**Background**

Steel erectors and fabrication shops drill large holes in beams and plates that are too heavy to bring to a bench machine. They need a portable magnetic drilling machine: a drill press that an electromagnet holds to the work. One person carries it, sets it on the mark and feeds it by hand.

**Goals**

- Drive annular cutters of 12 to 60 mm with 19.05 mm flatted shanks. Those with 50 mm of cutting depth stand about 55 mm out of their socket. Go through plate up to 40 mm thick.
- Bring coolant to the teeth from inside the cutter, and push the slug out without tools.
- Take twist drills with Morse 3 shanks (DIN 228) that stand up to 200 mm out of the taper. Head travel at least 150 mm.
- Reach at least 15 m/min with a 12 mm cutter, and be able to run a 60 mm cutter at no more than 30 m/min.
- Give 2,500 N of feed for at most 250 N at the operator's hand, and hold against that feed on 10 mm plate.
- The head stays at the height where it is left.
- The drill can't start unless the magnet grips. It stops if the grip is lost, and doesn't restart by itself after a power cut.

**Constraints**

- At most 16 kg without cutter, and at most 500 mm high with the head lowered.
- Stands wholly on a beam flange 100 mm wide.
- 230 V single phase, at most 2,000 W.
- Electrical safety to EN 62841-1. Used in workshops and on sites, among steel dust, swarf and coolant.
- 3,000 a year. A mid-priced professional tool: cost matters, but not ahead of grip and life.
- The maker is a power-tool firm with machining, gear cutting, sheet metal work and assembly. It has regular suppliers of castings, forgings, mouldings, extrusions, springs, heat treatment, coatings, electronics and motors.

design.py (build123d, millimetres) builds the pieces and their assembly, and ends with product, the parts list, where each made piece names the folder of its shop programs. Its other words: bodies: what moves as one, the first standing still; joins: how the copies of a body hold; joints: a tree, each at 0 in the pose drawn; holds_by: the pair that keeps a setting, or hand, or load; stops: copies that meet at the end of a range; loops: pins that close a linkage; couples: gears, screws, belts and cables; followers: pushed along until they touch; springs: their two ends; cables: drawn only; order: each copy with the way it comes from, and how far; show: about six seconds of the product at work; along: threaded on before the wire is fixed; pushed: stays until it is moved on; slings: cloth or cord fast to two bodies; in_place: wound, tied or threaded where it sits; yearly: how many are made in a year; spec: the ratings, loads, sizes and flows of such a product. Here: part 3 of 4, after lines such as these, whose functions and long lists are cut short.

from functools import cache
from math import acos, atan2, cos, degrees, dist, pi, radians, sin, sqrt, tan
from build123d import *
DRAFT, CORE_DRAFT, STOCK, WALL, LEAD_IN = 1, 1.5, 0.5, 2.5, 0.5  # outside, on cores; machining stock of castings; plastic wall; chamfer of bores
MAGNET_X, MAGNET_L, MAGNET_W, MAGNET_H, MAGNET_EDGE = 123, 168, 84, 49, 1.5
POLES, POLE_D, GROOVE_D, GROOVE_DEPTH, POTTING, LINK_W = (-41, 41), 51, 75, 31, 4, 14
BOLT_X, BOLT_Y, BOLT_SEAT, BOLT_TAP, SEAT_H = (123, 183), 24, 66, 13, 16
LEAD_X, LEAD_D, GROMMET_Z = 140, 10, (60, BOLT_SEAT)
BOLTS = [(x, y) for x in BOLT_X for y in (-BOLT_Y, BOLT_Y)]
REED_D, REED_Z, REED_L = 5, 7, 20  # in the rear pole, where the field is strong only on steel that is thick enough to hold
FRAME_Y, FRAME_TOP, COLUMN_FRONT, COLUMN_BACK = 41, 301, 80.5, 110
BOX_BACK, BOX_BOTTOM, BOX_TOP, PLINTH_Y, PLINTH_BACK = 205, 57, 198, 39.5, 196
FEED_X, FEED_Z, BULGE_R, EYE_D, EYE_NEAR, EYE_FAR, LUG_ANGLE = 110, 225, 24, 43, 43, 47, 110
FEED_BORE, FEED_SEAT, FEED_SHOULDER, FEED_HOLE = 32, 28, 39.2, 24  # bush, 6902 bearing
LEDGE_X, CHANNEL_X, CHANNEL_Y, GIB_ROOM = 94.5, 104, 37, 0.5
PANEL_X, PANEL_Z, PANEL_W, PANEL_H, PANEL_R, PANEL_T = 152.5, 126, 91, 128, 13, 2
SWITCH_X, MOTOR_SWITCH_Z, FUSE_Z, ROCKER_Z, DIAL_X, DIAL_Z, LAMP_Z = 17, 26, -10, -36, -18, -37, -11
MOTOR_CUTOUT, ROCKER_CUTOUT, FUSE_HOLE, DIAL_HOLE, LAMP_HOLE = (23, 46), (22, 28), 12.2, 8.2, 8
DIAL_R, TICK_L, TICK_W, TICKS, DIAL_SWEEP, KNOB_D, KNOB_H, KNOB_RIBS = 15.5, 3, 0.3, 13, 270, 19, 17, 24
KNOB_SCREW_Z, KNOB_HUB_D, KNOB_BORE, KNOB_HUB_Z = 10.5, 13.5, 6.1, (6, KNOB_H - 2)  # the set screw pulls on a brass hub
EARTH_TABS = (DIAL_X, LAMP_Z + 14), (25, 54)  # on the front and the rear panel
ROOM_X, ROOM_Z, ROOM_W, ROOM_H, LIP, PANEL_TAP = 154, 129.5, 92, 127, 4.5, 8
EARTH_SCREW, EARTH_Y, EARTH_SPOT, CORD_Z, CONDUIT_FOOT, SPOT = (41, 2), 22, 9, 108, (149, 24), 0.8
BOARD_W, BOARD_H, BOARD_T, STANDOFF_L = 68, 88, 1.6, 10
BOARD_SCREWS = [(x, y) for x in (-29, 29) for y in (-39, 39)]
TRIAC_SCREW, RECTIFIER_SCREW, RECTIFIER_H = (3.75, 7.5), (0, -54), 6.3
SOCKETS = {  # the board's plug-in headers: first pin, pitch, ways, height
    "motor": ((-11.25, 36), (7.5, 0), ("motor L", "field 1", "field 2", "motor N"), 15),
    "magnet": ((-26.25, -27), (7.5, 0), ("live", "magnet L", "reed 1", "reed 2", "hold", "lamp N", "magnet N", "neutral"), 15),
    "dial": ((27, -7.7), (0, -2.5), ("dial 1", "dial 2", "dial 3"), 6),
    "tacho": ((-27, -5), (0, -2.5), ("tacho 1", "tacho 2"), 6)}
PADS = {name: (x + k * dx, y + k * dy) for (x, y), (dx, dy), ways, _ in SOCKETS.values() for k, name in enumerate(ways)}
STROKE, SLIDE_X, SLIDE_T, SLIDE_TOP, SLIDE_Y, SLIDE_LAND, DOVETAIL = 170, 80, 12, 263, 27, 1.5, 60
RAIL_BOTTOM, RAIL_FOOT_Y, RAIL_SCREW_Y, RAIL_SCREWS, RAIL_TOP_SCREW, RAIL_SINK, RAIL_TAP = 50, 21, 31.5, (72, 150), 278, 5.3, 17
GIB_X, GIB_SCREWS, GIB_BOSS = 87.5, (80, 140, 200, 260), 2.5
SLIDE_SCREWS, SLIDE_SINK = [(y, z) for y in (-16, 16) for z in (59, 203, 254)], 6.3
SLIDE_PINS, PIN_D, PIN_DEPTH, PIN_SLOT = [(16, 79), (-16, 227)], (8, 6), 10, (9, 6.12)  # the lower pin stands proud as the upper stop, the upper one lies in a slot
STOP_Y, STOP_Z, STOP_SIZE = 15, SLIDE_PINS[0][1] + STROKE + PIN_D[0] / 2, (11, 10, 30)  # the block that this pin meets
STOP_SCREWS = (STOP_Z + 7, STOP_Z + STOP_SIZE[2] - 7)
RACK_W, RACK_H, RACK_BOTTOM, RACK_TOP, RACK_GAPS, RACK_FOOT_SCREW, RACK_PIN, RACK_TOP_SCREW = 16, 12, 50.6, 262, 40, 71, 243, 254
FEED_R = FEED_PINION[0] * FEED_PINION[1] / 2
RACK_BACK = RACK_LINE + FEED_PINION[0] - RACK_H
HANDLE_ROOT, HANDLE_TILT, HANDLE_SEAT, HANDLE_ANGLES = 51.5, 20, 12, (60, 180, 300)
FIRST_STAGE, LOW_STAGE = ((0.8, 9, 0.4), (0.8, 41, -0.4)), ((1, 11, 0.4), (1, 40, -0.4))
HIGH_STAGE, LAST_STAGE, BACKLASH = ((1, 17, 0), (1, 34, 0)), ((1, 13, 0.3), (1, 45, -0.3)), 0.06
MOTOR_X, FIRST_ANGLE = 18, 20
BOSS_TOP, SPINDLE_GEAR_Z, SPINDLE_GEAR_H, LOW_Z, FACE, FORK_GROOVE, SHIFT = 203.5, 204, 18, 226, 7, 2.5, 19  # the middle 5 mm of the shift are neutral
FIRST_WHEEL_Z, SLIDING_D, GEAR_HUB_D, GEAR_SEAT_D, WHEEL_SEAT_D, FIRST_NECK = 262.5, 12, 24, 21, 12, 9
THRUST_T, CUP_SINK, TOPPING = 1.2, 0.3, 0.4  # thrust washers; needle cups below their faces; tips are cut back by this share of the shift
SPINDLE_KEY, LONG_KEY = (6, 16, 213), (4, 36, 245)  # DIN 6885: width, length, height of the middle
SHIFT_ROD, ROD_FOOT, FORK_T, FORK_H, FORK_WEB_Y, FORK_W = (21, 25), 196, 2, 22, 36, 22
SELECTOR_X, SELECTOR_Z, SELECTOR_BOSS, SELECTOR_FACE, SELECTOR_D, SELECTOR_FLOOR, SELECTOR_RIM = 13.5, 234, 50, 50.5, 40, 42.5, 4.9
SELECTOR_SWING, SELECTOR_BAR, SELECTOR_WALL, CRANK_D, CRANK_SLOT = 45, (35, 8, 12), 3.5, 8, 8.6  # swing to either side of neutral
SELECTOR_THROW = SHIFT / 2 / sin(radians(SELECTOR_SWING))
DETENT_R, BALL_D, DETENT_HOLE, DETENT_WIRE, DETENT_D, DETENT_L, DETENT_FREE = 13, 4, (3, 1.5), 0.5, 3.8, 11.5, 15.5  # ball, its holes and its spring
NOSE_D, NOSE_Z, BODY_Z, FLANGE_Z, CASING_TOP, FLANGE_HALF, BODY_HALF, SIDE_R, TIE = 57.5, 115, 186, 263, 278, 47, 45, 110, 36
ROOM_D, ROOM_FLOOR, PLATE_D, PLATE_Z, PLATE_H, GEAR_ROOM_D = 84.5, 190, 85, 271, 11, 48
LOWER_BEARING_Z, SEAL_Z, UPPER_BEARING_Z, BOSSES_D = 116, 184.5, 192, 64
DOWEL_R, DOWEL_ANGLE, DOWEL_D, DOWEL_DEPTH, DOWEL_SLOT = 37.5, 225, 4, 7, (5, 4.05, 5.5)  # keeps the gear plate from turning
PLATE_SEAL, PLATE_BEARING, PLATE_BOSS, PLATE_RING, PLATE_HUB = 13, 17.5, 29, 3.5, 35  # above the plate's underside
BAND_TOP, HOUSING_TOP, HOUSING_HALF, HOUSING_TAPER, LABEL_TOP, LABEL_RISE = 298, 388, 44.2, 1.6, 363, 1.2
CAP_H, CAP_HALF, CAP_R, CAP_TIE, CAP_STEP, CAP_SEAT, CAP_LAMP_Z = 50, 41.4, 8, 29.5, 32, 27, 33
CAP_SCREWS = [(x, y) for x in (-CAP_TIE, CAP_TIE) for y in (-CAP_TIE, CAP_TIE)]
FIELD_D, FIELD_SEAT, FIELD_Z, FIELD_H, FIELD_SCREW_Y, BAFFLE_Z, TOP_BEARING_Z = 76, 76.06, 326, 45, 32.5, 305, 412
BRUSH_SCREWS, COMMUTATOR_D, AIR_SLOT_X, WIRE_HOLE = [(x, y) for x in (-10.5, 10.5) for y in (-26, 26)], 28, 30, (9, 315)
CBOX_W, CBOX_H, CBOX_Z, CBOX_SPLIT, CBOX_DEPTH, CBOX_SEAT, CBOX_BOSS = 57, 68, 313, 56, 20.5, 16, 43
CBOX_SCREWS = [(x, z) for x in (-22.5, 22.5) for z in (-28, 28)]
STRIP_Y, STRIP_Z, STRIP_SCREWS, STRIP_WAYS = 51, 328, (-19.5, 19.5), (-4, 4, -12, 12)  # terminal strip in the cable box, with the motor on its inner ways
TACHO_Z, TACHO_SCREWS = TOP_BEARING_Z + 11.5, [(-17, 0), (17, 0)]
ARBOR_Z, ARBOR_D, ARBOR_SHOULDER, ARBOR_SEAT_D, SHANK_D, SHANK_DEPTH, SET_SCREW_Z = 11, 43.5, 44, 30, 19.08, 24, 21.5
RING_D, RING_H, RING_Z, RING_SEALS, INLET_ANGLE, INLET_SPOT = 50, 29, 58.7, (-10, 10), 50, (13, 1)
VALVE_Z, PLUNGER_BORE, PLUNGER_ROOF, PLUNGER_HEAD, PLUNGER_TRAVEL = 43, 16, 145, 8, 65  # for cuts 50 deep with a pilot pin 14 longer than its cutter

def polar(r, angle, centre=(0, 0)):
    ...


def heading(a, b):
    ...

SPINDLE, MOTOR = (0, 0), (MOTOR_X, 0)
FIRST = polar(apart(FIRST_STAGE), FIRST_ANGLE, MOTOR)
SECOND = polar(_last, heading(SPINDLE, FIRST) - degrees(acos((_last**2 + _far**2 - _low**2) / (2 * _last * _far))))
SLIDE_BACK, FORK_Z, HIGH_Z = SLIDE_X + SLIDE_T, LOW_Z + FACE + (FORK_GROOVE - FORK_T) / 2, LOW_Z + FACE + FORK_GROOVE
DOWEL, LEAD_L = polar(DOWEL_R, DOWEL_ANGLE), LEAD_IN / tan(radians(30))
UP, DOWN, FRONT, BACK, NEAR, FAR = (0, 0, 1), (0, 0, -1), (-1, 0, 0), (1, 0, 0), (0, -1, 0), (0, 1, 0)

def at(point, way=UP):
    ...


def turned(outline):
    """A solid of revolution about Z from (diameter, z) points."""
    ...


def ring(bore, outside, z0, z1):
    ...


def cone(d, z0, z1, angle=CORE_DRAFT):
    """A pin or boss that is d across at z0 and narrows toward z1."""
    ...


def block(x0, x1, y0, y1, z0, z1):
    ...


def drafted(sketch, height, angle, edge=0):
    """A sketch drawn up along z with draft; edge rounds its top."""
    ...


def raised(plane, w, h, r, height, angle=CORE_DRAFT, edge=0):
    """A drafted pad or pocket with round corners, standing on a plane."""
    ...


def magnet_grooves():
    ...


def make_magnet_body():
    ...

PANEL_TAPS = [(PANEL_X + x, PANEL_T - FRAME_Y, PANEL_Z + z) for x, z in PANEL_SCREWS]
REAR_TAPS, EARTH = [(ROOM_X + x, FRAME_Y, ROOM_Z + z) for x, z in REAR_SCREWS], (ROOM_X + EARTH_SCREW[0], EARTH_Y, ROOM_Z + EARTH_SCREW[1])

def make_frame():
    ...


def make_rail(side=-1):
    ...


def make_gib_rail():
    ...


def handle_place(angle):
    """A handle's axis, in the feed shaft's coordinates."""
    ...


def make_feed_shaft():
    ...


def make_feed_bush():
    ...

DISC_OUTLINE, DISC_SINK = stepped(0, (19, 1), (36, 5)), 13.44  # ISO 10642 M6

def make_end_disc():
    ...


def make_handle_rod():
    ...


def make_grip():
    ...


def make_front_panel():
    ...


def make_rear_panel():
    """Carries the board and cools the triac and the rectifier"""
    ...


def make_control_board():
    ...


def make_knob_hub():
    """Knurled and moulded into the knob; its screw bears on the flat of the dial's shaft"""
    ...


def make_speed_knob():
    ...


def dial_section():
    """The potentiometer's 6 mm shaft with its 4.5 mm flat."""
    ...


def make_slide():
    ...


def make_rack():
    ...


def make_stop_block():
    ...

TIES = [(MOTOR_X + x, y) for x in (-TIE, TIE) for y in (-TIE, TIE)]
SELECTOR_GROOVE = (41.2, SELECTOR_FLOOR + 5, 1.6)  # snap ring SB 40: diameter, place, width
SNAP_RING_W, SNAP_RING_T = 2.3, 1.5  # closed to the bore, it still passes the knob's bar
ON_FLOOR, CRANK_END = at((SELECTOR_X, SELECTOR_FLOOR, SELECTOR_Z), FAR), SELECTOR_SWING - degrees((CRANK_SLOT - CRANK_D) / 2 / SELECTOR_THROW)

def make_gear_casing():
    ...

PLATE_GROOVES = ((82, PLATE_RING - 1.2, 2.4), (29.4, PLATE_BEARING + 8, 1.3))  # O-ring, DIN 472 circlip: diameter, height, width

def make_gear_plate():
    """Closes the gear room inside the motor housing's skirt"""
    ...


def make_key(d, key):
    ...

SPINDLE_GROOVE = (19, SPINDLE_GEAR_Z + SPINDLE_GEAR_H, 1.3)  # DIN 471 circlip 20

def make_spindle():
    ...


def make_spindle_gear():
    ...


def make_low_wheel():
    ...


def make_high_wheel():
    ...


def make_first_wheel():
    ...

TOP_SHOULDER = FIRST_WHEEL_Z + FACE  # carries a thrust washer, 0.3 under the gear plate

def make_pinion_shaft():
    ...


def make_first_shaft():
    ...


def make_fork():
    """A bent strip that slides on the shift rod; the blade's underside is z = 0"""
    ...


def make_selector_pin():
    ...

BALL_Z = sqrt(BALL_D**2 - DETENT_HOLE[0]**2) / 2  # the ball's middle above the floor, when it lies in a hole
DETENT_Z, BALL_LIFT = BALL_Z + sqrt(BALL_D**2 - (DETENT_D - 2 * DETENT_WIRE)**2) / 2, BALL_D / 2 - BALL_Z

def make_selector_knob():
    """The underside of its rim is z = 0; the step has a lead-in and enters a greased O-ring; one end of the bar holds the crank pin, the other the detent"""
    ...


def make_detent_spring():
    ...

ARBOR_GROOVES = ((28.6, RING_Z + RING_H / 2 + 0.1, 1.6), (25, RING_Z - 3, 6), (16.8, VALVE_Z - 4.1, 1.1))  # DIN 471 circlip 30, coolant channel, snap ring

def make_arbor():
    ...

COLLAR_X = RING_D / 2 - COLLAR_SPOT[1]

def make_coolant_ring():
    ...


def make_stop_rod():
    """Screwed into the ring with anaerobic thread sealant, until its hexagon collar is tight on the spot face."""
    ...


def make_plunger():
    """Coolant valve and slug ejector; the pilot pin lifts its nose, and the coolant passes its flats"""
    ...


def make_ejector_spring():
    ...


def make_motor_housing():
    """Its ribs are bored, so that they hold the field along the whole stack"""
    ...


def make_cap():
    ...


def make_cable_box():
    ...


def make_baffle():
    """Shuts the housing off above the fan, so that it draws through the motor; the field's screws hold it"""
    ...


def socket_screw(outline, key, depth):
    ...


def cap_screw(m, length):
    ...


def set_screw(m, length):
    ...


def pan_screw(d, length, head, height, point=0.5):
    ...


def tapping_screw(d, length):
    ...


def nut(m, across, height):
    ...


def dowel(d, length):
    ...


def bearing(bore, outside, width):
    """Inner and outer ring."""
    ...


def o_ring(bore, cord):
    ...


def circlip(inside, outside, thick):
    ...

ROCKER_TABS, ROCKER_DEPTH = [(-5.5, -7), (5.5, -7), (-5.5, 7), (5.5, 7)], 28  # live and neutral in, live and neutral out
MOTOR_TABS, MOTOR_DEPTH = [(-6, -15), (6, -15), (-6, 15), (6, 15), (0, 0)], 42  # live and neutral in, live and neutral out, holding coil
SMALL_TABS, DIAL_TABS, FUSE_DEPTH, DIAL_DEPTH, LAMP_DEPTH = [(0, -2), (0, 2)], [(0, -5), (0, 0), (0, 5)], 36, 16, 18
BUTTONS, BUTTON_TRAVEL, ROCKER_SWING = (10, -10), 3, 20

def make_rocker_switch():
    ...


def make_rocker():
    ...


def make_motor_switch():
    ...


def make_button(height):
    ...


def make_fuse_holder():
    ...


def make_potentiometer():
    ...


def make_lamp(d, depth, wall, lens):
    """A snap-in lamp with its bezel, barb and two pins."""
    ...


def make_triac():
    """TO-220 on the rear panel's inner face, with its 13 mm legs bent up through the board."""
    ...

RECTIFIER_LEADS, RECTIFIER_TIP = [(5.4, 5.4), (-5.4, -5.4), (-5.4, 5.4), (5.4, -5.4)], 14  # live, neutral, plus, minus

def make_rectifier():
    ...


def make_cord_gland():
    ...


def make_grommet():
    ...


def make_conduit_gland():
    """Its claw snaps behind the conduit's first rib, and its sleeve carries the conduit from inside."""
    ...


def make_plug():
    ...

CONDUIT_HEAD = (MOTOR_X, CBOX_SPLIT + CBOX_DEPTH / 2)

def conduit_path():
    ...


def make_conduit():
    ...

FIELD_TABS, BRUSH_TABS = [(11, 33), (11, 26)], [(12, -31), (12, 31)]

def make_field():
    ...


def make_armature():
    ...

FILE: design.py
def make_brush_holder():
    """Stands on the deck; its brush rides on the commutator."""
    with BuildPart() as part:
        add([block(-14, 14, 22, 30, 0, 2), block(-6, 6, 17.5, 35, 0, 16), block(-3.5, 3.5, COMMUTATOR_D / 2, 18, 4, 15)])
        with Locations(BRUSH_SCREWS):
            Hole(1.6)
    return part.part


TACHO_PINS, STRIP_W, STRIP_H, STRIP_ENTRY = [(-3, 16, 4), (3, 16, 4)], 16, 16, 9

def make_tacho_coil():
    """Stands on the bearing bridge, round the armature's ring magnet."""
    with BuildPart() as part:
        add([cone(26, 0, 7, 0), raised(Plane.XY, 41, 8, 3, 2, 0), *[at(p, NEAR) * cone(1, 0, 5, 0) for p in TACHO_PINS]])
        Hole(7.8)
        with Locations(TACHO_SCREWS):
            Hole(1.6)
    return part.part


def make_terminal_strip():
    """Four screw terminals on a raised base, between two fixing ears; the cores enter along y."""
    with BuildPart() as part:
        add([raised(Plane.XY, 32, STRIP_W, 1, STRIP_H, 0), raised(Plane.XY, 46, 8, 3, 2, 0)])
        with Locations([(x, 0) for x in STRIP_SCREWS]):
            Hole(1.6)
        with Locations([(x, y, STRIP_H) for x in STRIP_WAYS for y in (-4, 4)]):
            Hole(2, 3)
    return part.part


def meshed(angle, gear, other, centre, other_centre):
    """The angle at which the other gear's teeth fall into this one's."""
    line = heading(centre, other_centre)
    return line + 180 + 180 / other[1] - (angle - line) * gear[1] / other[1]


SECOND_TURN = meshed(0, *LAST_STAGE[::-1], SPINDLE, SECOND)
FIRST_TURN = meshed(SECOND_TURN, *LOW_STAGE[::-1], SECOND, FIRST)
ON_MOTOR, ON_SECOND, ON_FIRST, ON_FEED = Pos(*MOTOR), Location(SECOND, SECOND_TURN), Location(FIRST, FIRST_TURN), at((FEED_X, 0, FEED_Z), NEAR)

ON_PANEL, ON_REAR = at((PANEL_X, -FRAME_Y, PANEL_Z), NEAR), at((ROOM_X, FRAME_Y + PANEL_T, ROOM_Z), NEAR)
ON_SELECTOR, ON_CBOX, ON_STRIP = ON_FLOOR * Rot(0, 0, SELECTOR_SWING), at((MOTOR_X, CBOX_SPLIT, CBOX_Z), FAR), at((MOTOR_X, STRIP_Y, STRIP_Z), FAR)
ON_DIAL, ON_ROCKER, ON_STARTER = (ON_PANEL * Pos(x, z) for x, z in ((DIAL_X, DIAL_Z), (SWITCH_X, ROCKER_Z), (SWITCH_X, MOTOR_SWITCH_Z)))
ON_FUSE, ON_LAMP, ON_CAP_LAMP = ON_PANEL * Pos(SWITCH_X, FUSE_Z), ON_PANEL * Pos(DIAL_X, LAMP_Z), at((MOTOR_X, 0.2 - CAP_HALF, HOUSING_TOP + CAP_LAMP_Z), NEAR)
ON_EARTH_TABS = ON_PANEL * at((*EARTH_TABS[0], -PANEL_T), DOWN), ON_REAR * Pos(*EARTH_TABS[1], PANEL_T)
ON_RECTIFIER, PLUG_AT, PLUG_WAY = ON_REAR * Pos(*RECTIFIER_SCREW, PANEL_T), (300, 140, 18), FAR

if __name__ == "__main__":
    b61906, b6004, b6001, b608, b6902 = bearing(30, 47, 9), bearing(20, 42, 12), bearing(12, 28, 8), bearing(8, 22, 7), bearing(15, 28, 7)
    m3, m4, coil, needles = pan_screw(3, 8, 5.6, 2.4), pan_screw(4, 8, 8, 3.1), ring(POLE_D + 0.4, GROOVE_D - 1, POTTING, GROOVE_DEPTH), ring(8.02, 12, 0, 10)
    lock_washer, small_screw = ring(6.1, 9.9, 0, 1.6), tapping_screw(2.9, 9.5)
    rod, grip, gland, holder = make_handle_rod(), make_grip(), make_conduit_gland(), make_brush_holder()
    assembly = Compound(children=[
        Pos(MAGNET_X, 0) * make_magnet_body(),  # Magnet body
        *[Pos(MAGNET_X + x, 0) * coil for x in POLES],  # Magnet coil
        Pos(MAGNET_X, 0, 0.3) * extrude(magnet_grooves(), POTTING - 0.3, UP),  # Potting
        Pos(MAGNET_X + POLES[1], 0, REED_Z) * cone(REED_D, 0, REED_L, 0),  # Reed sensor
        Pos() * make_frame(),  # Frame
        *[Pos(x, y, BOLT_SEAT) * ring(6.4, 12, 0, 1.6) for x, y in BOLTS],  # Frame washer
        *[Pos(x, y, BOLT_SEAT + 1.6) * lock_washer for x, y in BOLTS],  # Frame lock washer
        *[Pos(x, y, BOLT_SEAT + 3.2) * cap_screw(6, 30) for x, y in BOLTS],  # Frame bolt
        Pos() * make_rail(),  # Fixed rail
        Pos() * make_gib_rail(),  # Gib rail
        *[at((COLUMN_FRONT + RAIL_SINK, y, z), FRONT) * cap_screw(5, 20) for y in (-RAIL_SCREW_Y, RAIL_SCREW_Y) for z in RAIL_SCREWS],  # Rail screw
        *[at((COLUMN_BACK - SPOT, y, RAIL_TOP_SCREW), BACK) * cap_screw(5, 25) for y in (-RAIL_SCREW_Y, RAIL_SCREW_Y)],  # Rail top screw
        *[at((GIB_X, CHANNEL_Y + 6, z), FAR) * set_screw(5, 6) for z in GIB_SCREWS],  # Gib screw, thread lock
        Pos() * make_stop_block(),  # Stop block
        *[at((COLUMN_BACK - SPOT, STOP_Y, z), BACK) * cap_screw(5, 16) for z in STOP_SCREWS],  # Stop screw
        ON_FEED * make_feed_shaft(),  # Feed shaft
        ON_FEED * Pos(0, 0, EYE_NEAR) * make_feed_bush(),  # Feed bush
        ON_FEED * Pos(0, 0, -EYE_FAR) * b6902[0],  # Feed bearing inner
        ON_FEED * Pos(0, 0, -EYE_FAR) * b6902[1],  # Feed bearing outer
        ON_FEED * Pos(0, 0, 7 - EYE_FAR) * ring(23, 27.6, 0, EYE_FAR - 7 - FEED_SHOULDER),  # Wave washer
        at((FEED_X, EYE_FAR, FEED_Z), FAR) * make_end_disc(),  # End disc
        at((FEED_X, EYE_FAR + 5, FEED_Z), FAR) * socket_screw([(5, -16), (6, -15.5), (6, -3.72), (DISC_SINK, 0)], 4, 2.6),  # End screw, thread lock
        *[ON_FEED * handle_place(a) * rod for a in HANDLE_ANGLES],  # Handle rod
        *[ON_FEED * handle_place(a) * grip for a in HANDLE_ANGLES],  # Grip
        ON_PANEL * Pos(0, 0, -PANEL_T) * make_front_panel(),  # Front panel
        ON_REAR * make_rear_panel(),  # Rear panel
        *[at(p, way) * Pos(0, 0, PANEL_T) * m4 for way, taps in ((NEAR, PANEL_TAPS), (FAR, REAR_TAPS)) for p in taps],  # Panel screw, thread lock
        ON_ROCKER * make_rocker_switch(),  # Magnet switch
        ON_ROCKER * make_rocker(),  # Rocker
        ON_STARTER * make_motor_switch(),  # Motor switch
        ON_STARTER * Pos(0, BUTTONS[0]) * make_button(6),  # Start button
        ON_STARTER * Pos(0, BUTTONS[1]) * make_button(9),  # Stop button
        ON_FUSE * make_fuse_holder(),  # Fuse holder
        ON_FUSE * Pos(0, 0, -PANEL_T - 6) * nut(12, 18, 6),  # Fuse holder nut
        ON_LAMP * make_lamp(LAMP_HOLE, LAMP_DEPTH, PANEL_T, 4),  # Magnet lamp
        ON_DIAL * make_potentiometer(),  # Potentiometer
        ON_DIAL * Pos(0, 0, 0.5) * (cone(6, -8, 6, 0) + Pos(0, 0, 6) * drafted(dial_section(), KNOB_H - 8, 0)),  # Dial shaft
        ON_DIAL * nut(8, 13, 4),  # Dial nut
        ON_DIAL * Pos(0, 0, 0.5) * make_speed_knob(),  # Speed knob
        ON_DIAL * Pos(0, 0, 0.5) * make_knob_hub(),  # Knob hub
        ON_DIAL * at((7.5, 0, 0.5 + KNOB_SCREW_Z), BACK) * set_screw(3, 6),  # Knob screw
        *[place * (cone(7, 0, 0.8, 0) + block(-3.15, 3.15, -0.4, 0.4, 0, 12)) for place in ON_EARTH_TABS],  # Earth tab
        *[ON_REAR * Pos(*p) * ring(3, 4.2, 0, STANDOFF_L) for p in BOARD_SCREWS],  # Standoff
        ON_REAR * Pos(0, 0, STANDOFF_L) * make_control_board(),  # Control board
        *[ON_REAR * Pos(*p, STANDOFF_L + BOARD_T) * m3 for p in BOARD_SCREWS],  # Board screw
        ON_REAR * Pos(0, 0, PANEL_T) * make_triac(),  # Triac
        ON_REAR * at((*TRIAC_SCREW, 0), DOWN) * pan_screw(3, 6, 5.6, 2.4),  # Triac screw
        ON_REAR * Pos(*TRIAC_SCREW, PANEL_T + 1.3) * nut(3, 5.5, 2.4),  # Triac nut, thread lock
        ON_RECTIFIER * make_rectifier(),  # Rectifier
        ON_REAR * at((*RECTIFIER_SCREW, 0), DOWN) * pan_screw(3, 12, 5.6, 2.4),  # Rectifier screw
        ON_RECTIFIER * Pos(0, 0, RECTIFIER_H) * nut(3, 5.5, 2.4),  # Rectifier nut, thread lock
        at(EARTH, FAR) * ring(4.3, 8, 0, 0.5),  # Earth washer
        at(EARTH, FAR) * (ring(4.3, 7.4, 0.5, 1.3) + block(-2, 2, -13, -3, 0.5, 1.3)),  # Earth terminal
        at(EARTH, FAR) * Pos(0, 0, 1.3) * pan_screw(4, 8, 7.6, 2.2),  # Earth screw
        Pos(LEAD_X, 0) * make_grommet(),  # Grommet
        at((BOX_BACK - SPOT, 0, CORD_Z), BACK) * make_cord_gland(),  # Cord gland
        at(PLUG_AT, PLUG_WAY) * make_plug(),  # Plug
        *[place * gland for place in (Pos(*CONDUIT_FOOT, BOX_TOP - SPOT), Pos(*CONDUIT_HEAD, CBOX_Z + CBOX_BOSS))],  # Conduit gland
        Pos() * make_conduit(),  # Conduit
        Pos() * make_gear_casing(),  # Gear casing
        Pos() * make_slide(),  # Slide
        *[at((SLIDE_BACK - SLIDE_SINK, y, z), BACK) * cap_screw(6, 14) for y, z in SLIDE_SCREWS],  # Slide screw
        at((SLIDE_X - PIN_DEPTH, *SLIDE_PINS[0]), BACK) * dowel(PIN_D[0], 28),  # Stop pin
        at((SLIDE_X - PIN_DEPTH, *SLIDE_PINS[1]), BACK) * dowel(PIN_D[1], 20),  # Slide pin
        Pos() * make_rack(),  # Rack
        at((RACK_BACK + RACK_H - RAIL_SINK, 0, RACK_TOP_SCREW), BACK) * cap_screw(5, 16),  # Rack top screw
        at((SLIDE_X + 2, 0, RACK_PIN), BACK) * dowel(6, 16),  # Rack pin
        at((SLIDE_X, 0, RACK_FOOT_SCREW), FRONT) * lock_washer,  # Rack washer
        at((SLIDE_X - 1.6, 0, RACK_FOOT_SCREW), FRONT) * cap_screw(6, 20),  # Rack foot screw
        Pos() * make_spindle(),  # Spindle
        Pos(0, 0, LOWER_BEARING_Z) * b61906[0],  # Nose bearing inner
        Pos(0, 0, LOWER_BEARING_Z) * b61906[1],  # Nose bearing outer
        Pos(0, 0, SEAL_Z) * ring(28, 40, 0, 5),  # Spindle seal
        Pos(0, 0, UPPER_BEARING_Z) * b6004[0],  # Spindle bearing inner
        Pos(0, 0, UPPER_BEARING_Z) * b6004[1],  # Spindle bearing outer
        Pos() * make_key(20, SPINDLE_KEY),  # Spindle key
        Pos(0, 0, SPINDLE_GEAR_Z) * make_spindle_gear(),  # Spindle gear
        Pos(0, 0, SPINDLE_GROOVE[1] + 0.05) * circlip(19, 23.4, 1.2),  # Spindle circlip
        ON_SECOND * make_pinion_shaft(),  # Pinion shaft
        ON_SECOND * make_key(SLIDING_D, LONG_KEY),  # Long key
        ON_SECOND * Pos(0, 0, LOW_Z) * make_low_wheel(),  # Low wheel
        Location((*SECOND, HIGH_Z), meshed(FIRST_TURN, *HIGH_STAGE, FIRST, SECOND)) * make_high_wheel(),  # High wheel
        ON_FIRST * make_first_shaft(),  # First shaft
        Pos(*FIRST, FIRST_WHEEL_Z) * make_first_wheel(),  # First wheel
        Pos(*FIRST, BOSS_TOP - 7) * b608[0],  # First bearing inner
        Pos(*FIRST, BOSS_TOP - 7) * b608[1],  # First bearing outer
        *[Pos(*centre, z) * needles for centre, z in ((SECOND, BOSS_TOP - 10 - CUP_SINK), (SECOND, PLATE_Z + CUP_SINK), (FIRST, PLATE_Z + CUP_SINK))],  # Needle bearing
        *[Pos(*centre, z) * ring(8.05, 14, 0, THRUST_T) for centre, z in ((SECOND, BOSS_TOP), (SECOND, TOP_SHOULDER), (FIRST, TOP_SHOULDER))],  # Thrust washer
        Pos(*SHIFT_ROD, ROD_FOOT) * dowel(6, 80),  # Shift rod
        Pos(*SHIFT_ROD, FORK_Z) * make_fork(),  # Fork
        ON_SELECTOR * make_selector_knob(),  # Selector knob
        ON_SELECTOR * make_selector_pin(),  # Selector pin
        ON_SELECTOR * Pos(0, 0, 1.3) * o_ring(SELECTOR_D - 3.5, 1.8),  # Selector O-ring
        ON_SELECTOR * Pos(DETENT_R, 0, BALL_Z) * Sphere(BALL_D / 2),  # Detent ball
        ON_SELECTOR * Pos(DETENT_R, 0, DETENT_Z) * make_detent_spring(),  # Detent spring
        ON_SELECTOR * Pos(0, 0, 5.05) * circlip(SELECTOR_GROOVE[0] - 2 * SNAP_RING_W, SELECTOR_GROOVE[0], SNAP_RING_T),  # Selector snap ring
        ON_MOTOR * Pos(*DOWEL, PLATE_Z - DOWEL_DEPTH) * dowel(DOWEL_D, 12),  # Plate dowel
        ON_MOTOR * Pos(0, 0, PLATE_Z) * make_gear_plate(),  # Gear plate
        ON_MOTOR * Pos(0, 0, PLATE_Z + PLATE_RING) * o_ring(82, 1.8),  # Plate O-ring
        ON_MOTOR * Pos(0, 0, PLATE_Z + PLATE_SEAL) * ring(15, 21, 0, 3),  # Armature seal
        ON_MOTOR * Pos(0, 0, PLATE_Z + PLATE_BEARING) * turned([(12, -12), (14, -12), (15, -10.6), (15, -1.4), (14, 0), (12, 0)]),  # Seal sleeve
        ON_MOTOR * Pos(0, 0, PLATE_Z + PLATE_BEARING) * b6001[0],  # Fan bearing inner
        ON_MOTOR * Pos(0, 0, PLATE_Z + PLATE_BEARING) * b6001[1],  # Fan bearing outer
        ON_MOTOR * Pos(0, 0, PLATE_Z + PLATE_GROOVES[1][1] + 0.05) * circlip(24, 29.4, 1.2),  # Plate circlip
        Location(MOTOR, meshed(0, *FIRST_STAGE[::-1], FIRST, MOTOR)) * make_armature(),  # Armature
        ON_MOTOR * Pos(0, 0, TOP_BEARING_Z) * b608[0],  # Top bearing inner
        ON_MOTOR * Pos(0, 0, TOP_BEARING_Z) * b608[1],  # Top bearing outer
        ON_MOTOR * Pos(0, 0, TOP_BEARING_Z) * ring(21.8, 25, 0, 7),  # Bearing sleeve
        ON_MOTOR * Pos(0, 0, TACHO_Z + 0.5) * ring(6.05, 14, 0, 5),  # Tacho magnet
        ON_MOTOR * Pos(0, 0, TACHO_Z) * make_tacho_coil(),  # Tacho coil
        *[ON_MOTOR * Pos(*p, TACHO_Z + 2) * small_screw for p in TACHO_SCREWS],  # Tacho screw
        ON_MOTOR * make_motor_housing(),  # Motor housing
        ON_MOTOR * make_field(),  # Field

        ON_MOTOR * Pos(0, 0, BAFFLE_Z) * make_baffle(),  # Baffle
        *[at((MOTOR_X, y, FIELD_Z - WALL), DOWN) * tapping_screw(4.2, 60) for y in (-FIELD_SCREW_Y, FIELD_SCREW_Y)],  # Field screw
        *[at((*tie, FLANGE_Z), DOWN) * tapping_screw(4.8, 32) for tie in TIES],  # Housing screw
        *[Location((*MOTOR, HOUSING_TOP), a) * holder for a in (0, 180)],  # Brush holder
        *[ON_MOTOR * Pos(*p, HOUSING_TOP + 2) * small_screw for p in BRUSH_SCREWS],  # Brush screw
        ON_MOTOR * Pos(0, 0, HOUSING_TOP) * make_cap(),  # Motor cap
        ON_CAP_LAMP * make_lamp(6, 16, 2.9, 2),  # Brush lamp
        *[ON_MOTOR * Pos(*p, HOUSING_TOP + CAP_SEAT) * tapping_screw(4.8, 38) for p in CAP_SCREWS],  # Cap screw
        ON_STRIP * make_terminal_strip(),  # Terminal strip
        *[ON_STRIP * Pos(x, 0, 2) * small_screw for x in STRIP_SCREWS],  # Strip screw
        ON_CBOX * make_cable_box(),  # Cable box
        *[ON_CBOX * Pos(*p, CBOX_SEAT) * tapping_screw(4.2, 25) for p in CBOX_SCREWS],  # Box screw
        Pos() * make_arbor(),  # Arbor
        *[at((21 * way[0], 21 * way[1], SET_SCREW_Z), way) * set_screw(10, 10) for way in (FRONT, NEAR)],  # Cutter screw
        Pos(0, 0, VALVE_Z) * make_plunger(),  # Plunger
        Pos(0, 0, VALVE_Z + PLUNGER_HEAD) * make_ejector_spring(),  # Ejector spring
        Pos(0, 0, VALVE_Z - 2) * ring(10, 16.7, 0, 2),  # Valve seat
        Pos(0, 0, VALVE_Z - 3) * ring(10.1, 15.9, 0, 1),  # Valve washer
        Pos(0, 0, VALVE_Z - 4) * circlip(13.4, 16.8, 1),  # Valve circlip
        Pos(0, 0, RING_Z) * make_coolant_ring(),  # Coolant ring
        *[Pos(0, 0, RING_Z + z) * o_ring(ARBOR_SEAT_D, 2) for z in RING_SEALS],  # Coolant O-ring
        Pos(0, 0, ARBOR_GROOVES[0][1] + 0.05) * circlip(28.6, 36, 1.5),  # Arbor circlip
        at((COLLAR_X, 0, RING_Z), BACK) * make_stop_rod(),  # Stop rod
        Rot(0, 0, INLET_ANGLE) * at((RING_D / 2 - INLET_SPOT[1], 0, RING_Z), BACK) * (ring(3, 6, -5, 0) + nut(3, 11, 5) + ring(6, 10.5, 5, 17)),  # Coolant fitting
    ])


def made(folder, material, finish, **more):
    return {"folder": folder, "material": material, "finish": finish, **more}


def bought(name, finish, material, **more):
    return {"bought": name, "finish": finish, "material": material, **more}


def male(d, pitch, start, end):
    return [{"male": True, "d": d, "pitch": pitch, "from": [0, 0, start], "to": [0, 0, end]}]


def rings(name, unit):
    return {f"{name} bearing {side}": unit for side in ("inner", "outer")}


def copies(*names):
    """"Grip*3" stands for Grip-1 to Grip-3, a plain name for its first copy."""
    return [f"{name}-{k + 1}" for name, _, count in (n.partition("*") for n in names) for k in range(int(count or 1))]


def pair(name):
    return f"{name} bearing inner", f"{name} bearing outer"


def put(way, travel, *names):
    return {"put": [n for name in names for n in ([name] if name[0] == "@" or name[-2] == "-" else copies(name))], "from": way, "travel": travel}


def group(name, first, steps, way, travel):
    return [{"group": name, "steps": [{"put": copies(first)}, *steps]}, put(way, travel, "@" + name)]


def point(place, x=0, y=0, z=0):
    return tuple((place * Pos(x, y, z)).position)


def wire(colour, d, *stops):
    """A core through (point, direction) on the stand, or (point, direction, "head")."""
    return {"d": d, "finish": f"{colour} plastic", "through": [[stop[2] if stop[2:] else "stand", stop[0], stop[1]] for stop in stops]}


def backward(stop):
    return stop[0], tuple(-v for v in stop[1]), *stop[2:]


ROCKER, STARTER, FUSE, DIAL, LAMP = ([(point(place, *p, -depth), FAR) for p in points] for place, points, depth in (
    (ON_ROCKER, ROCKER_TABS, ROCKER_DEPTH), (ON_STARTER, MOTOR_TABS, MOTOR_DEPTH), (ON_FUSE, SMALL_TABS, FUSE_DEPTH), (ON_DIAL, DIAL_TABS, DIAL_DEPTH), (ON_LAMP, SMALL_TABS, LAMP_DEPTH)))
EARTH_LUG = (point(at(EARTH, FAR), 0, -13, 0.9), DOWN)
RECTIFIER = [(point(ON_RECTIFIER, *p, RECTIFIER_TIP), FAR) for p in RECTIFIER_LEADS]
PAD = {name: (point(ON_REAR, *PADS[name], STANDOFF_L + BOARD_T + height), FAR) for *_, ways, height in SOCKETS.values() for name in ways}
CORD_END, CAP_LAMP = ((BOX_BACK - 12, 0, CORD_Z), FRONT), [(point(ON_CAP_LAMP, *p, -16), FAR, "head") for p in SMALL_TABS]


def through_foot(x, y):
    return ((LEAD_X + x, y, GROMMET_Z[0] - 2), UP), ((LEAD_X + x, y, GROMMET_Z[1] + 3), UP)


def from_coil(x, y):
    return ((MAGNET_X + x, y, GROOVE_DEPTH - 6), UP), ((MAGNET_X + x / 2, y / 2, MAGNET_H - 3), UP), *through_foot(x / 2, y / 2)


def from_reed(x):
    return *[((MAGNET_X + POLES[1] + x, 0, z), UP) for z in (REED_Z + REED_L, MAGNET_H)], *through_foot(x, -2.5)


def terminal(way, side):
    """Where a core enters (side 1) or leaves (-1) the strip."""
    return point(ON_STRIP, STRIP_WAYS[way], side * STRIP_W / 2, STRIP_ENTRY), DOWN, "head"


CORES = [(1.6, 1, 5), (-1.6, 1, 5), (1.5, -1.8, 0), (-1.5, -1.8, 0)]  # motor and tacho: place in the conduit, and the height above the cable box at which each bends off to its terminal
CORE_BEND, CORE_ENTRY = 12, BOX_TOP - 10


def slack_loop(header, way):
    """A core swings out from its header and comes round under the conduit's gland."""
    pad, corner = Vector(PAD[header][0]), Vector(*CONDUIT_FOOT, CORE_ENTRY - CORE_BEND) + CORES[way][:2]
    back = corner - (2 * CORE_BEND, CORE_BEND)
    apex = (pad + back) / 2 - (0, abs(back - pad) / 2)
    return backward(PAD[header]), (tuple(apex), tuple((back - pad).normalized())), (tuple(back), FAR), (tuple(corner - (CORE_BEND, 0)), BACK)


def through_conduit(way):
    x, y, above = CORES[way]
    path = Pos(x, y) * conduit_path()
    inside = [(tuple(path @ t), tuple(path % t), "stand" if t < 0.5 else "head") for t in (0, *[k / 20 for k in range(5, 21)])]
    return ((*inside[0][0][:2], CORE_ENTRY), UP), *inside, ((*inside[-1][0][:2], CBOX_Z + CBOX_H / 2 + above), DOWN, "head"), terminal(way, 1)


def into_housing(way):
    x, z = polar(1.8, 90 * way, WIRE_HOLE)
    return terminal(way, -1), ((MOTOR_X + x, BODY_HALF, z), NEAR, "head")


def to_tacho(k):
    """Up between two ribs beside the field, and through the deck."""
    stops = ((12, 33, WIRE_HOLE[1], BACK), (22, 34, FIELD_Z, UP), (22, 34, FIELD_Z + FIELD_H, UP), (23, 20, HOUSING_TOP - 6, NEAR), (AIR_SLOT_X, 0, HOUSING_TOP, UP), (20, 20, TACHO_Z, FRONT))
    return *[((MOTOR_X + x + 1.5 * k, y - k, z), way, "head") for x, y, z, way in stops], (point(ON_MOTOR * Pos(0, 0, TACHO_Z), *TACHO_PINS[k]), NEAR, "head")


def to_brush(side):
    x, y = BRUSH_TABS[side > 0]
    return (((MOTOR_X + x, y, FIELD_Z + FIELD_H + 5), UP, "head"), ((MOTOR_X + AIR_SLOT_X, 7 * side, HOUSING_TOP), UP, "head"),
            ((MOTOR_X + 6, 20 * side, HOUSING_TOP + 12), FRONT, "head"))


HARD, NYLON, BLACK, GREY = "case-hardening steel 16MnCr5", "PA6-GF30", "black plastic", "light grey plastic"
HANDLE_WAYS = [tuple(Plane(ON_FEED * handle_place(a)).z_dir) for a in HANDLE_ANGLES]
TURNS = 360 * STROKE / (2 * pi * FEED_R)
SPINDLE_TURN = 360 * FIRST_STAGE[1][1] / FIRST_STAGE[0][1] * LOW_STAGE[1][1] / LOW_STAGE[0][1] * LAST_STAGE[1][1] / LAST_STAGE[0][1]
ROCKER_UNIT, STARTER_UNIT = "lit two-pole rocker switch 250 V 16 A", "no-volt release start and stop switch 230 V 16 A"
DIAL_UNIT = "potentiometer 47k, 6 mm flatted plastic shaft"

product = {
    "name": "Magnetic drilling machine",
    "yearly": 3000,
    "pieces": {
        "Magnet body": made("magnet_body", "mild steel S235", "zinc steel"),
        "Frame": made("frame", "aluminium A380", "light grey paint"),
        "Fixed rail": made("fixed_rail", "aluminium 6061-T6", "aluminium"),
        "Gib rail": made("gib_rail", "aluminium 6061-T6", "aluminium"),
        "Feed shaft": made("feed_shaft", "alloy steel 42CrMo4", "blackened steel"),
        "Feed bush": made("feed_bush", "phosphor bronze", "bronze"),
        "End disc": made("end_disc", "free-cutting steel 11SMnPb30", "zinc steel"),
        "Handle rod": made("handle_rod", "alloy steel 42CrMo4", "zinc steel"),
        "Grip": made("grip", "bakelite", BLACK),
        "Front panel": made("front_panel", "aluminium 5052-H32", "aluminium"),
        "Rear panel": made("rear_panel", "aluminium 5052-H32", "aluminium"),
        "Control board": made("control_board", "FR4", "green plastic"),
        "Speed knob": made("speed_knob", "ABS", BLACK),
        "Gear casing": made("gear_casing", "aluminium A380", "light grey paint"),
        "Slide": made("slide", "steel C45", "blackened steel"),
        "Rack": made("rack", "alloy steel 42CrMo4", "blackened steel"),
        "Stop block": made("stop_block", "steel C45", "blackened steel"),
        "Spindle": made("spindle", HARD, "steel"),
        "Spindle gear": made("spindle_gear", HARD, "steel"),
        "Pinion shaft": made("pinion_shaft", HARD, "steel"),
        "Low wheel": made("low_wheel", HARD, "steel"),
        "High wheel": made("high_wheel", HARD, "steel"),
        "First shaft": made("first_shaft", HARD, "steel"),
        "First wheel": made("first_wheel", HARD, "steel"),
        "Fork": made("fork", "steel DC01", "steel"),
        "Selector knob": made("selector_knob", NYLON, BLACK),
        "Gear plate": made("gear_plate", "aluminium A380", "aluminium"),
        "Motor housing": made("motor_housing", NYLON + " V0", GREY),
        "Baffle": made("baffle", NYLON + " V0", BLACK),
        "Motor cap": made("motor_cap", NYLON + " V0", GREY),
        "Cable box": made("cable_box", NYLON + " V0", GREY),
        "Arbor": made("arbor", "alloy steel 42CrMo4", "blackened steel"),
        "Plunger": made("plunger", "brass C360", "brass"),
        "Ejector spring": made("ejector_spring", "stainless steel 304", "stainless steel"),
        "Coolant ring": made("coolant_ring", "aluminium 6061-T6", "aluminium"),
        "Detent spring": made("detent_spring", "spring steel", "steel"),
        "Knob hub": made("knob_hub", "brass C360", "brass"),
        "Stop rod": made("stop_rod", "stainless steel 303", "stainless steel"),
        **{name: {"bought": size} for name, size in {
            "Frame washer": "ISO7089 M6", "Frame bolt": "ISO4762 M6x30", "Rail screw": "ISO4762 M5x20", "Rail top screw": "ISO4762 M5x25", "Gib screw, thread lock": "ISO4026 M5x6",
            "Stop screw": "ISO4762 M5x16", "End screw, thread lock": "ISO10642 M6x16", "Panel screw, thread lock": "ISO7045 M4x8", "Fuse holder nut": "ISO4035 M12x1", "Dial nut": "ISO4035 M8x0.75",
            "Standoff": "STANDOFF M3x10", "Board screw": "ISO7045 M3x8", "Triac screw": "ISO7045 M3x6", "Triac nut, thread lock": "ISO4032 M3", "Earth screw": "ISO7380 M4x8",
            "Rectifier screw": "ISO7045 M3x12", "Rectifier nut, thread lock": "ISO4032 M3",
            "Cord gland": "GLAND M16", "Slide screw": "ISO4762 M6x14", "Stop pin": "ISO2338 8x28", "Rack pin": "ISO2338 6x16", "Slide pin": "ISO2338 6x20", "Rack top screw": "ISO4762 M5x16",
            "Rack foot screw": "ISO4762 M6x20", "Shift rod": "ISO2338 6x80", "Selector O-ring": "ORING 36.5x1.8", "Plate O-ring": "ORING 82x1.8",
            "Field screw": "TAPPING 4.2x60", "Housing screw": "TAPPING 4.8x32", "Brush screw": "TAPPING 2.9x9.5", "Cap screw": "TAPPING 4.8x38", "Box screw": "TAPPING 4.2x25",
            "Knob screw": "ISO4026 M3x6", "Coolant O-ring": "ORING 30x2",
            "Plate dowel": "ISO2338 4x12", "Detent ball": "BALL 4", "Tacho screw": "TAPPING 2.9x9.5", "Strip screw": "TAPPING 2.9x9.5",
            "Cutter screw": "ISO4026 M10x10",
            **rings("Feed", "BEARING 6902"), **rings("Spindle", "BEARING 6004"), **rings("First", "BEARING 608"), **rings("Fan", "BEARING 6001"), **rings("Top", "BEARING 608")}.items()},
        **rings("Nose", bought("sealed ball bearing 61906, 30 x 47 x 9", "steel", "steel", grams=21)),
        "Needle bearing": bought("needle bearing HK0810", "steel", "steel", grams=3),
        "Spindle seal": bought("shaft seal 28 x 40 x 5 with a chamfered case", "black rubber", "rubber NBR"),
        "Armature seal": bought("shaft seal 15 x 21 x 3", "black rubber", "rubber FKM"),
        "Seal sleeve": bought("hardened inner ring IR 12 x 15 x 12 with a 20 degree lead-in at each end", "steel", "steel"),
        "Thrust washer": bought("hardened support washer DIN 988 S 8x14x1.2", "steel", "steel"),
        "Valve seat": bought("flat seal 10 x 16.7 x 2", "black rubber", "rubber NBR"),
        "Valve washer": bought("stainless shim ring DIN 988 10x16x1", "stainless steel", "stainless steel 304"),
        "Bearing sleeve": bought("rubber sleeve for a 608 bearing, 22 x 25 x 7", "black rubber", "rubber FKM"),
        **{name: bought("spring lock washer DIN 7980 6", "blackened steel", "steel") for name in ("Rack washer", "Frame lock washer")},
        "Earth tab": bought("weld-on earth tab 6.3 mm", "aluminium", "aluminium 5052-H32"),
        "Selector pin": bought("grooved pin with neck DIN 1469 C 4x25", "steel", "steel"),
        "Earth washer": bought("serrated lock washer DIN 6798 A 4.3", "zinc steel", "steel"),
        "Grommet": bought("cable grommet 8 x 12", "black rubber", "rubber EPDM"),
        "Spindle key": bought("parallel key DIN 6885 A 6x6x16", "steel", "steel"),
        "Long key": bought("parallel key DIN 6885 A 4x4x36", "steel", "steel"),
        "Wave washer": bought("wave spring washer for a 28 mm bearing, 1.6 mm free", "blackened steel", "spring steel", flexible=True),
        **{name: bought(size, "blackened steel", "spring steel", flexible=True) for name, size in {
            "Spindle circlip": "circlip DIN 471 20x1.2", "Arbor circlip": "circlip DIN 471 30x1.5", "Plate circlip": "circlip DIN 472 28x1.2",
            "Selector snap ring": "snap ring SB 40 without lugs for a 40 mm bore, section 2.3 x 1.5"}.items()},
        "Valve circlip": bought("stainless snap ring without lugs for a 16 mm bore", "stainless steel", "stainless spring steel 301", flexible=True),
        "Magnet coil": bought("wound magnet coil for rectified 230 V, 45 W", "copper", "copper", grams=300),
        "Potting": bought("epoxy potting resin", BLACK, "epoxy", grams=25),
        "Reed sensor": bought("reed sensor 250 V 0.5 A, 5 x 20, pull-in 20 to 25 ampere-turns", BLACK, "plastic", grams=2),
        "Magnet switch": bought(ROCKER_UNIT, BLACK, "plastic", grams=14),
        "Rocker": bought(ROCKER_UNIT, "red plastic", "plastic", grams=2),
        "Motor switch": bought(STARTER_UNIT, BLACK, "plastic", grams=55),
        "Start button": bought(STARTER_UNIT, "green plastic", "plastic", grams=2),
        "Stop button": bought(STARTER_UNIT, "red plastic", "plastic", grams=2),
        "Fuse holder": bought("panel fuse holder with fuse 5x20 F2A 250 V", BLACK, "plastic", grams=8, threads=male(12, 1, 0, -12)),
        "Magnet lamp": bought("snap-in LED indicator 8 mm, 230 V", "green plastic", "plastic", grams=2),
        "Brush lamp": bought("snap-in neon indicator 6 mm, 230 V", "red plastic", "plastic", grams=1),
        "Potentiometer": bought(DIAL_UNIT, "steel", "steel", grams=8, threads=male(8, 0.75, 5, -PANEL_T)),
        "Dial shaft": bought(DIAL_UNIT, BLACK, "plastic", grams=1),
        "Triac": bought("triac BTA16-600BW 16 A, insulated tab", BLACK, "plastic", grams=2),
        "Rectifier": bought("bridge rectifier KBPC610 1000 V 6 A", BLACK, "plastic", grams=4),
        "Earth terminal": bought("earth ring terminal M4", "brass", "brass"),
        "Plug": bought("earthed mains plug 250 V 16 A", BLACK, "plastic", grams=40),
        "Conduit gland": bought("conduit gland M12 with support sleeve, for 14 mm conduit", BLACK, "PA6", threads=male(12, 1.5, 0, -8)),
        "Conduit": bought("corrugated flexible conduit 14 mm", BLACK, "PA6", grams=15, flexible=True),
        "Field": bought("wound field to match the armature, with self-holding thermal cut-out 105 C that resets only when the supply is off", "steel", "steel", grams=950),
        "Armature": bought("universal motor 230 V 1600 W 16000 rpm: double-insulated armature with fan and hardened pinion", "copper", "steel", grams=900),
        "Brush holder": bought("brush holder with spring and carbon brush with wear contact", "brass", "brass", grams=15),
        "Tacho magnet": bought("eight-pole ferrite ring magnet 6 x 14 x 5", BLACK, "ferrite", grams=3),
        "Tacho coil": bought("tacho pick-up coil for a 14 mm ring magnet", BLACK, "plastic", grams=10),
        "Terminal strip": bought("four-way screw terminal strip with raised base, 450 V 16 A", "white plastic", "PA6", grams=12),
        "Coolant fitting": bought("push-in fitting M6 for 6 mm hose", "brass", "brass", threads=male(6, 1, 0, -5)),
    },
    "bodies": {
        "stand": copies("Magnet body", "Frame"),
        "feed shaft": copies("Feed shaft", "Feed bearing inner", "End disc", "End screw, thread lock", "Handle rod*3", "Grip*3"),
        "head": ["Conduit gland-2", *copies(
            "Gear casing", "Slide", "Slide screw*6", "Stop pin", "Slide pin", "Rack", "Rack pin", "Rack top screw", "Rack washer", "Rack foot screw",
            "Nose bearing outer", "Spindle seal", "Spindle bearing outer",
            "First bearing outer", "Needle bearing*3", "Shift rod", "Selector snap ring", "Gear plate", "Plate O-ring", "Armature seal", "Fan bearing outer", "Plate circlip",
            "Top bearing outer", "Bearing sleeve", "Motor housing", "Field", "Baffle", "Field screw*2", "Housing screw*4", "Brush holder*2", "Brush screw*4", "Motor cap", "Brush lamp", "Cap screw*4",
            "Cable box", "Box screw*4", "Terminal strip", "Strip screw*2", "Tacho coil", "Tacho screw*2", "Plate dowel", "Thrust washer",
            "Coolant ring", "Coolant O-ring*2", "Stop rod", "Coolant fitting")],  # the ring rides on the arbor, and only its rod in the casing's notch keeps it still
        "armature": copies("Armature", "Fan bearing inner", "Seal sleeve", "Top bearing inner", "Tacho magnet"),
        "first shaft": [*copies("First shaft", "First wheel", "First bearing inner"), "Thrust washer-3"],
        "pinion shaft": [*copies("Pinion shaft", "Long key"), "Thrust washer-2"],
        "double gear": copies("Low wheel", "High wheel"),
        "fork": copies("Fork"),
        "selector": copies("Selector knob", "Selector pin", "Selector O-ring", "Detent spring"),
        "detent ball": copies("Detent ball"),
        "spindle": copies("Spindle", "Nose bearing inner", "Spindle bearing inner", "Spindle key", "Spindle gear", "Spindle circlip", "Arbor", "Cutter screw*2", "Valve seat",
                          "Valve washer", "Valve circlip", "Arbor circlip", "Ejector spring"),
        "plunger": copies("Plunger"),
        "dial": copies("Dial shaft", "Speed knob", "Knob hub", "Knob screw"),
        "rocker": copies("Rocker"),
        "start button": copies("Start button"),
        "stop button": copies("Stop button"),
    },

    "joins": [
        *[[copy, "Magnet body-1", "glue"] for copy in copies("Magnet coil*2", "Potting", "Reed sensor")],  # cast in by the potting
        # Inner rings (k5 seats), seals, standoffs and dowels (m6 in H7) are drawn at their nominal size; their tolerance gives the grip
        *[[copy, "Gear casing-1", "press"] for copy in copies("Nose bearing outer", "Spindle seal", "Spindle bearing outer", "Needle bearing", "Shift rod", "Plate dowel", "Stop pin", "Slide pin")],
        *[[copy, "Gear plate-1", "press"] for copy in ("Needle bearing-2", "Needle bearing-3", "Armature seal-1")],
        *[[copy, "Rear panel-1", "press"] for copy in copies("Standoff*4")],
        *[[*copies(a, b), "press"] for a, b in (
            ("Feed bush", "Frame"), ("Nose bearing inner", "Spindle"), ("Spindle bearing inner", "Spindle"), ("First bearing inner", "First shaft"),
            ("First wheel", "First shaft"), ("High wheel", "Low wheel"), ("Fan bearing inner", "Armature"), ("Seal sleeve", "Armature"), ("Top bearing inner", "Armature"),
            ("Top bearing outer", "Bearing sleeve"), ("Bearing sleeve", "Motor housing"), ("Rack pin", "Slide"), ("Rack pin", "Rack"))],
        [*copies("Arbor", "Spindle"), "press"],  # a self-holding Morse taper with a tang, pushed home by hand and freed by a drift
        *[[*copies(a, b), "snap"] for a, b in (("Magnet switch", "Front panel"), ("Motor switch", "Front panel"), ("Magnet lamp", "Front panel"), ("Brush lamp", "Motor cap"))],
        *[[grip, rod, "overmould"] for grip, rod in zip(copies("Grip*3"), copies("Handle rod*3"))],
        ["Selector knob-1", "Selector pin-1", "overmould"], ["Speed knob-1", "Knob hub-1", "overmould"],
        ["Triac-1", "Control board-1", "solder"], ["Tacho magnet-1", "Armature-1", "glue"],
        ["Earth tab-1", "Front panel-1", "weld"], ["Earth tab-2", "Rear panel-1", "weld"],
        *[["Conduit-1", gland, "snap"] for gland in copies("Conduit gland*2")],
    ],
    "joints": [
        {"name": "feed", "type": "hinge", "on": "stand", "moves": "feed shaft", "at": (FEED_X, 0, FEED_Z), "axis": FAR, "range": [0, TURNS], "holds_by": copies("Gib rail", "Slide")},
        {"name": "lift", "type": "slide", "on": "stand", "moves": "head", "at": (SLIDE_BACK, 0, FEED_Z), "axis": UP, "range": [0, STROKE], "holds_by": copies("Gib rail", "Slide")},
        *[{"name": body, "type": "hinge", "on": "head", "moves": body, "at": (*centre, z), "axis": UP} for body, centre, z in (
            ("armature", MOTOR, FIELD_Z), ("first shaft", FIRST, LOW_Z), ("pinion shaft", SECOND, LOW_Z), ("spindle", SPINDLE, SEAL_Z))],
        {"name": "selector", "type": "hinge", "on": "head", "moves": "selector", "at": point(ON_SELECTOR), "axis": NEAR, "range": [0, 2 * SELECTOR_SWING], "holds_by": copies("Detent ball", "Gear casing")},
        {"name": "detent", "type": "slide", "on": "selector", "moves": "detent ball", "at": point(ON_SELECTOR, DETENT_R, 0, BALL_Z), "axis": FAR, "range": [0, BALL_LIFT]},
        {"name": "fork", "type": "slide", "on": "head", "moves": "fork", "at": (*SHIFT_ROD, FORK_Z), "axis": UP, "range": [0, SHIFT]},
        {"name": "double gear", "type": "slide", "on": "pinion shaft", "moves": "double gear", "at": (*SECOND, LOW_Z), "axis": UP, "range": [0, SHIFT]},
        {"name": "plunger", "type": "slide", "on": "spindle", "moves": "plunger", "at": (0, 0, VALVE_Z), "axis": UP, "range": [0, PLUNGER_TRAVEL]},
        {"name": "dial", "type": "hinge", "on": "stand", "moves": "dial", "at": point(ON_DIAL), "axis": FAR, "range": [-45, DIAL_SWEEP - 45]},
        {"name": "magnet switch", "type": "hinge", "on": "stand", "moves": "rocker", "at": point(ON_ROCKER), "axis": BACK, "range": [-ROCKER_SWING, 0]},
        *[{"name": f"{name} button", "type": "slide", "on": "stand", "moves": f"{name} button", "at": point(ON_STARTER, 0, y), "axis": FAR, "range": [0, BUTTON_TRAVEL]}
          for name, y in zip(("start", "stop"), BUTTONS)],
    ],
    "stops": [{"joint": joint, "at": value, "between": copies(*between)} for joint, value, between in (
        ("lift", 0, ("Slide", "Magnet body")), ("lift", STROKE, ("Stop pin", "Stop block")), *[("selector", end, ("Selector knob", "Gear casing")) for end in (0, 2 * SELECTOR_SWING)],
        ("plunger", 0, ("Plunger", "Valve seat")), ("plunger", PLUNGER_TRAVEL, ("Plunger", "Arbor")))],
    "loops": [{"between": ["fork", "selector"], "type": "slot", "at": point(ON_SELECTOR, -SELECTOR_THROW, 0, FORK_WEB_Y - 1 - SELECTOR_FLOOR), "axis": FAR, "along": BACK}],
    "couples": [  # low gear; with the selector at 90 the high wheel drives the pinion shaft instead, 17:34
        {"follows": "lift", "drive": "feed", "ratio": STROKE / TURNS, "between": copies("Rack", "Feed shaft")},
        *[{"follows": follows, "drive": drive, "ratio": -stage[0][1] / stage[1][1], "between": copies(*between)} for follows, drive, stage, between in (
            ("first shaft", "armature", FIRST_STAGE, ("First wheel", "Armature")), ("pinion shaft", "first shaft", LOW_STAGE, ("Low wheel", "First shaft")),
            ("spindle", "pinion shaft", LAST_STAGE, ("Spindle gear", "Pinion shaft")))]],
    "followers": [{"joint": "double gear", "between": copies("High wheel", "Fork"), "pushed": True}, {"joint": "detent", "between": copies("Detent ball", "Gear casing"), "toward": -1}],
    "springs": [{"copy": "Ejector spring-1", "from": ["plunger", (0, 0, VALVE_Z + PLUNGER_HEAD)], "to": ["spindle", (0, 0, PLUNGER_ROOF)]},
                {"copy": "Detent spring-1", "from": ["detent ball", point(ON_SELECTOR, DETENT_R, 0, DETENT_Z)], "to": ["selector", point(ON_SELECTOR, DETENT_R, 0, DETENT_Z + DETENT_L)]}],
    "slings": [["Conduit-1", "stand", "head"]],  # 545 long; with the head up, 530 give it a bend radius of 50
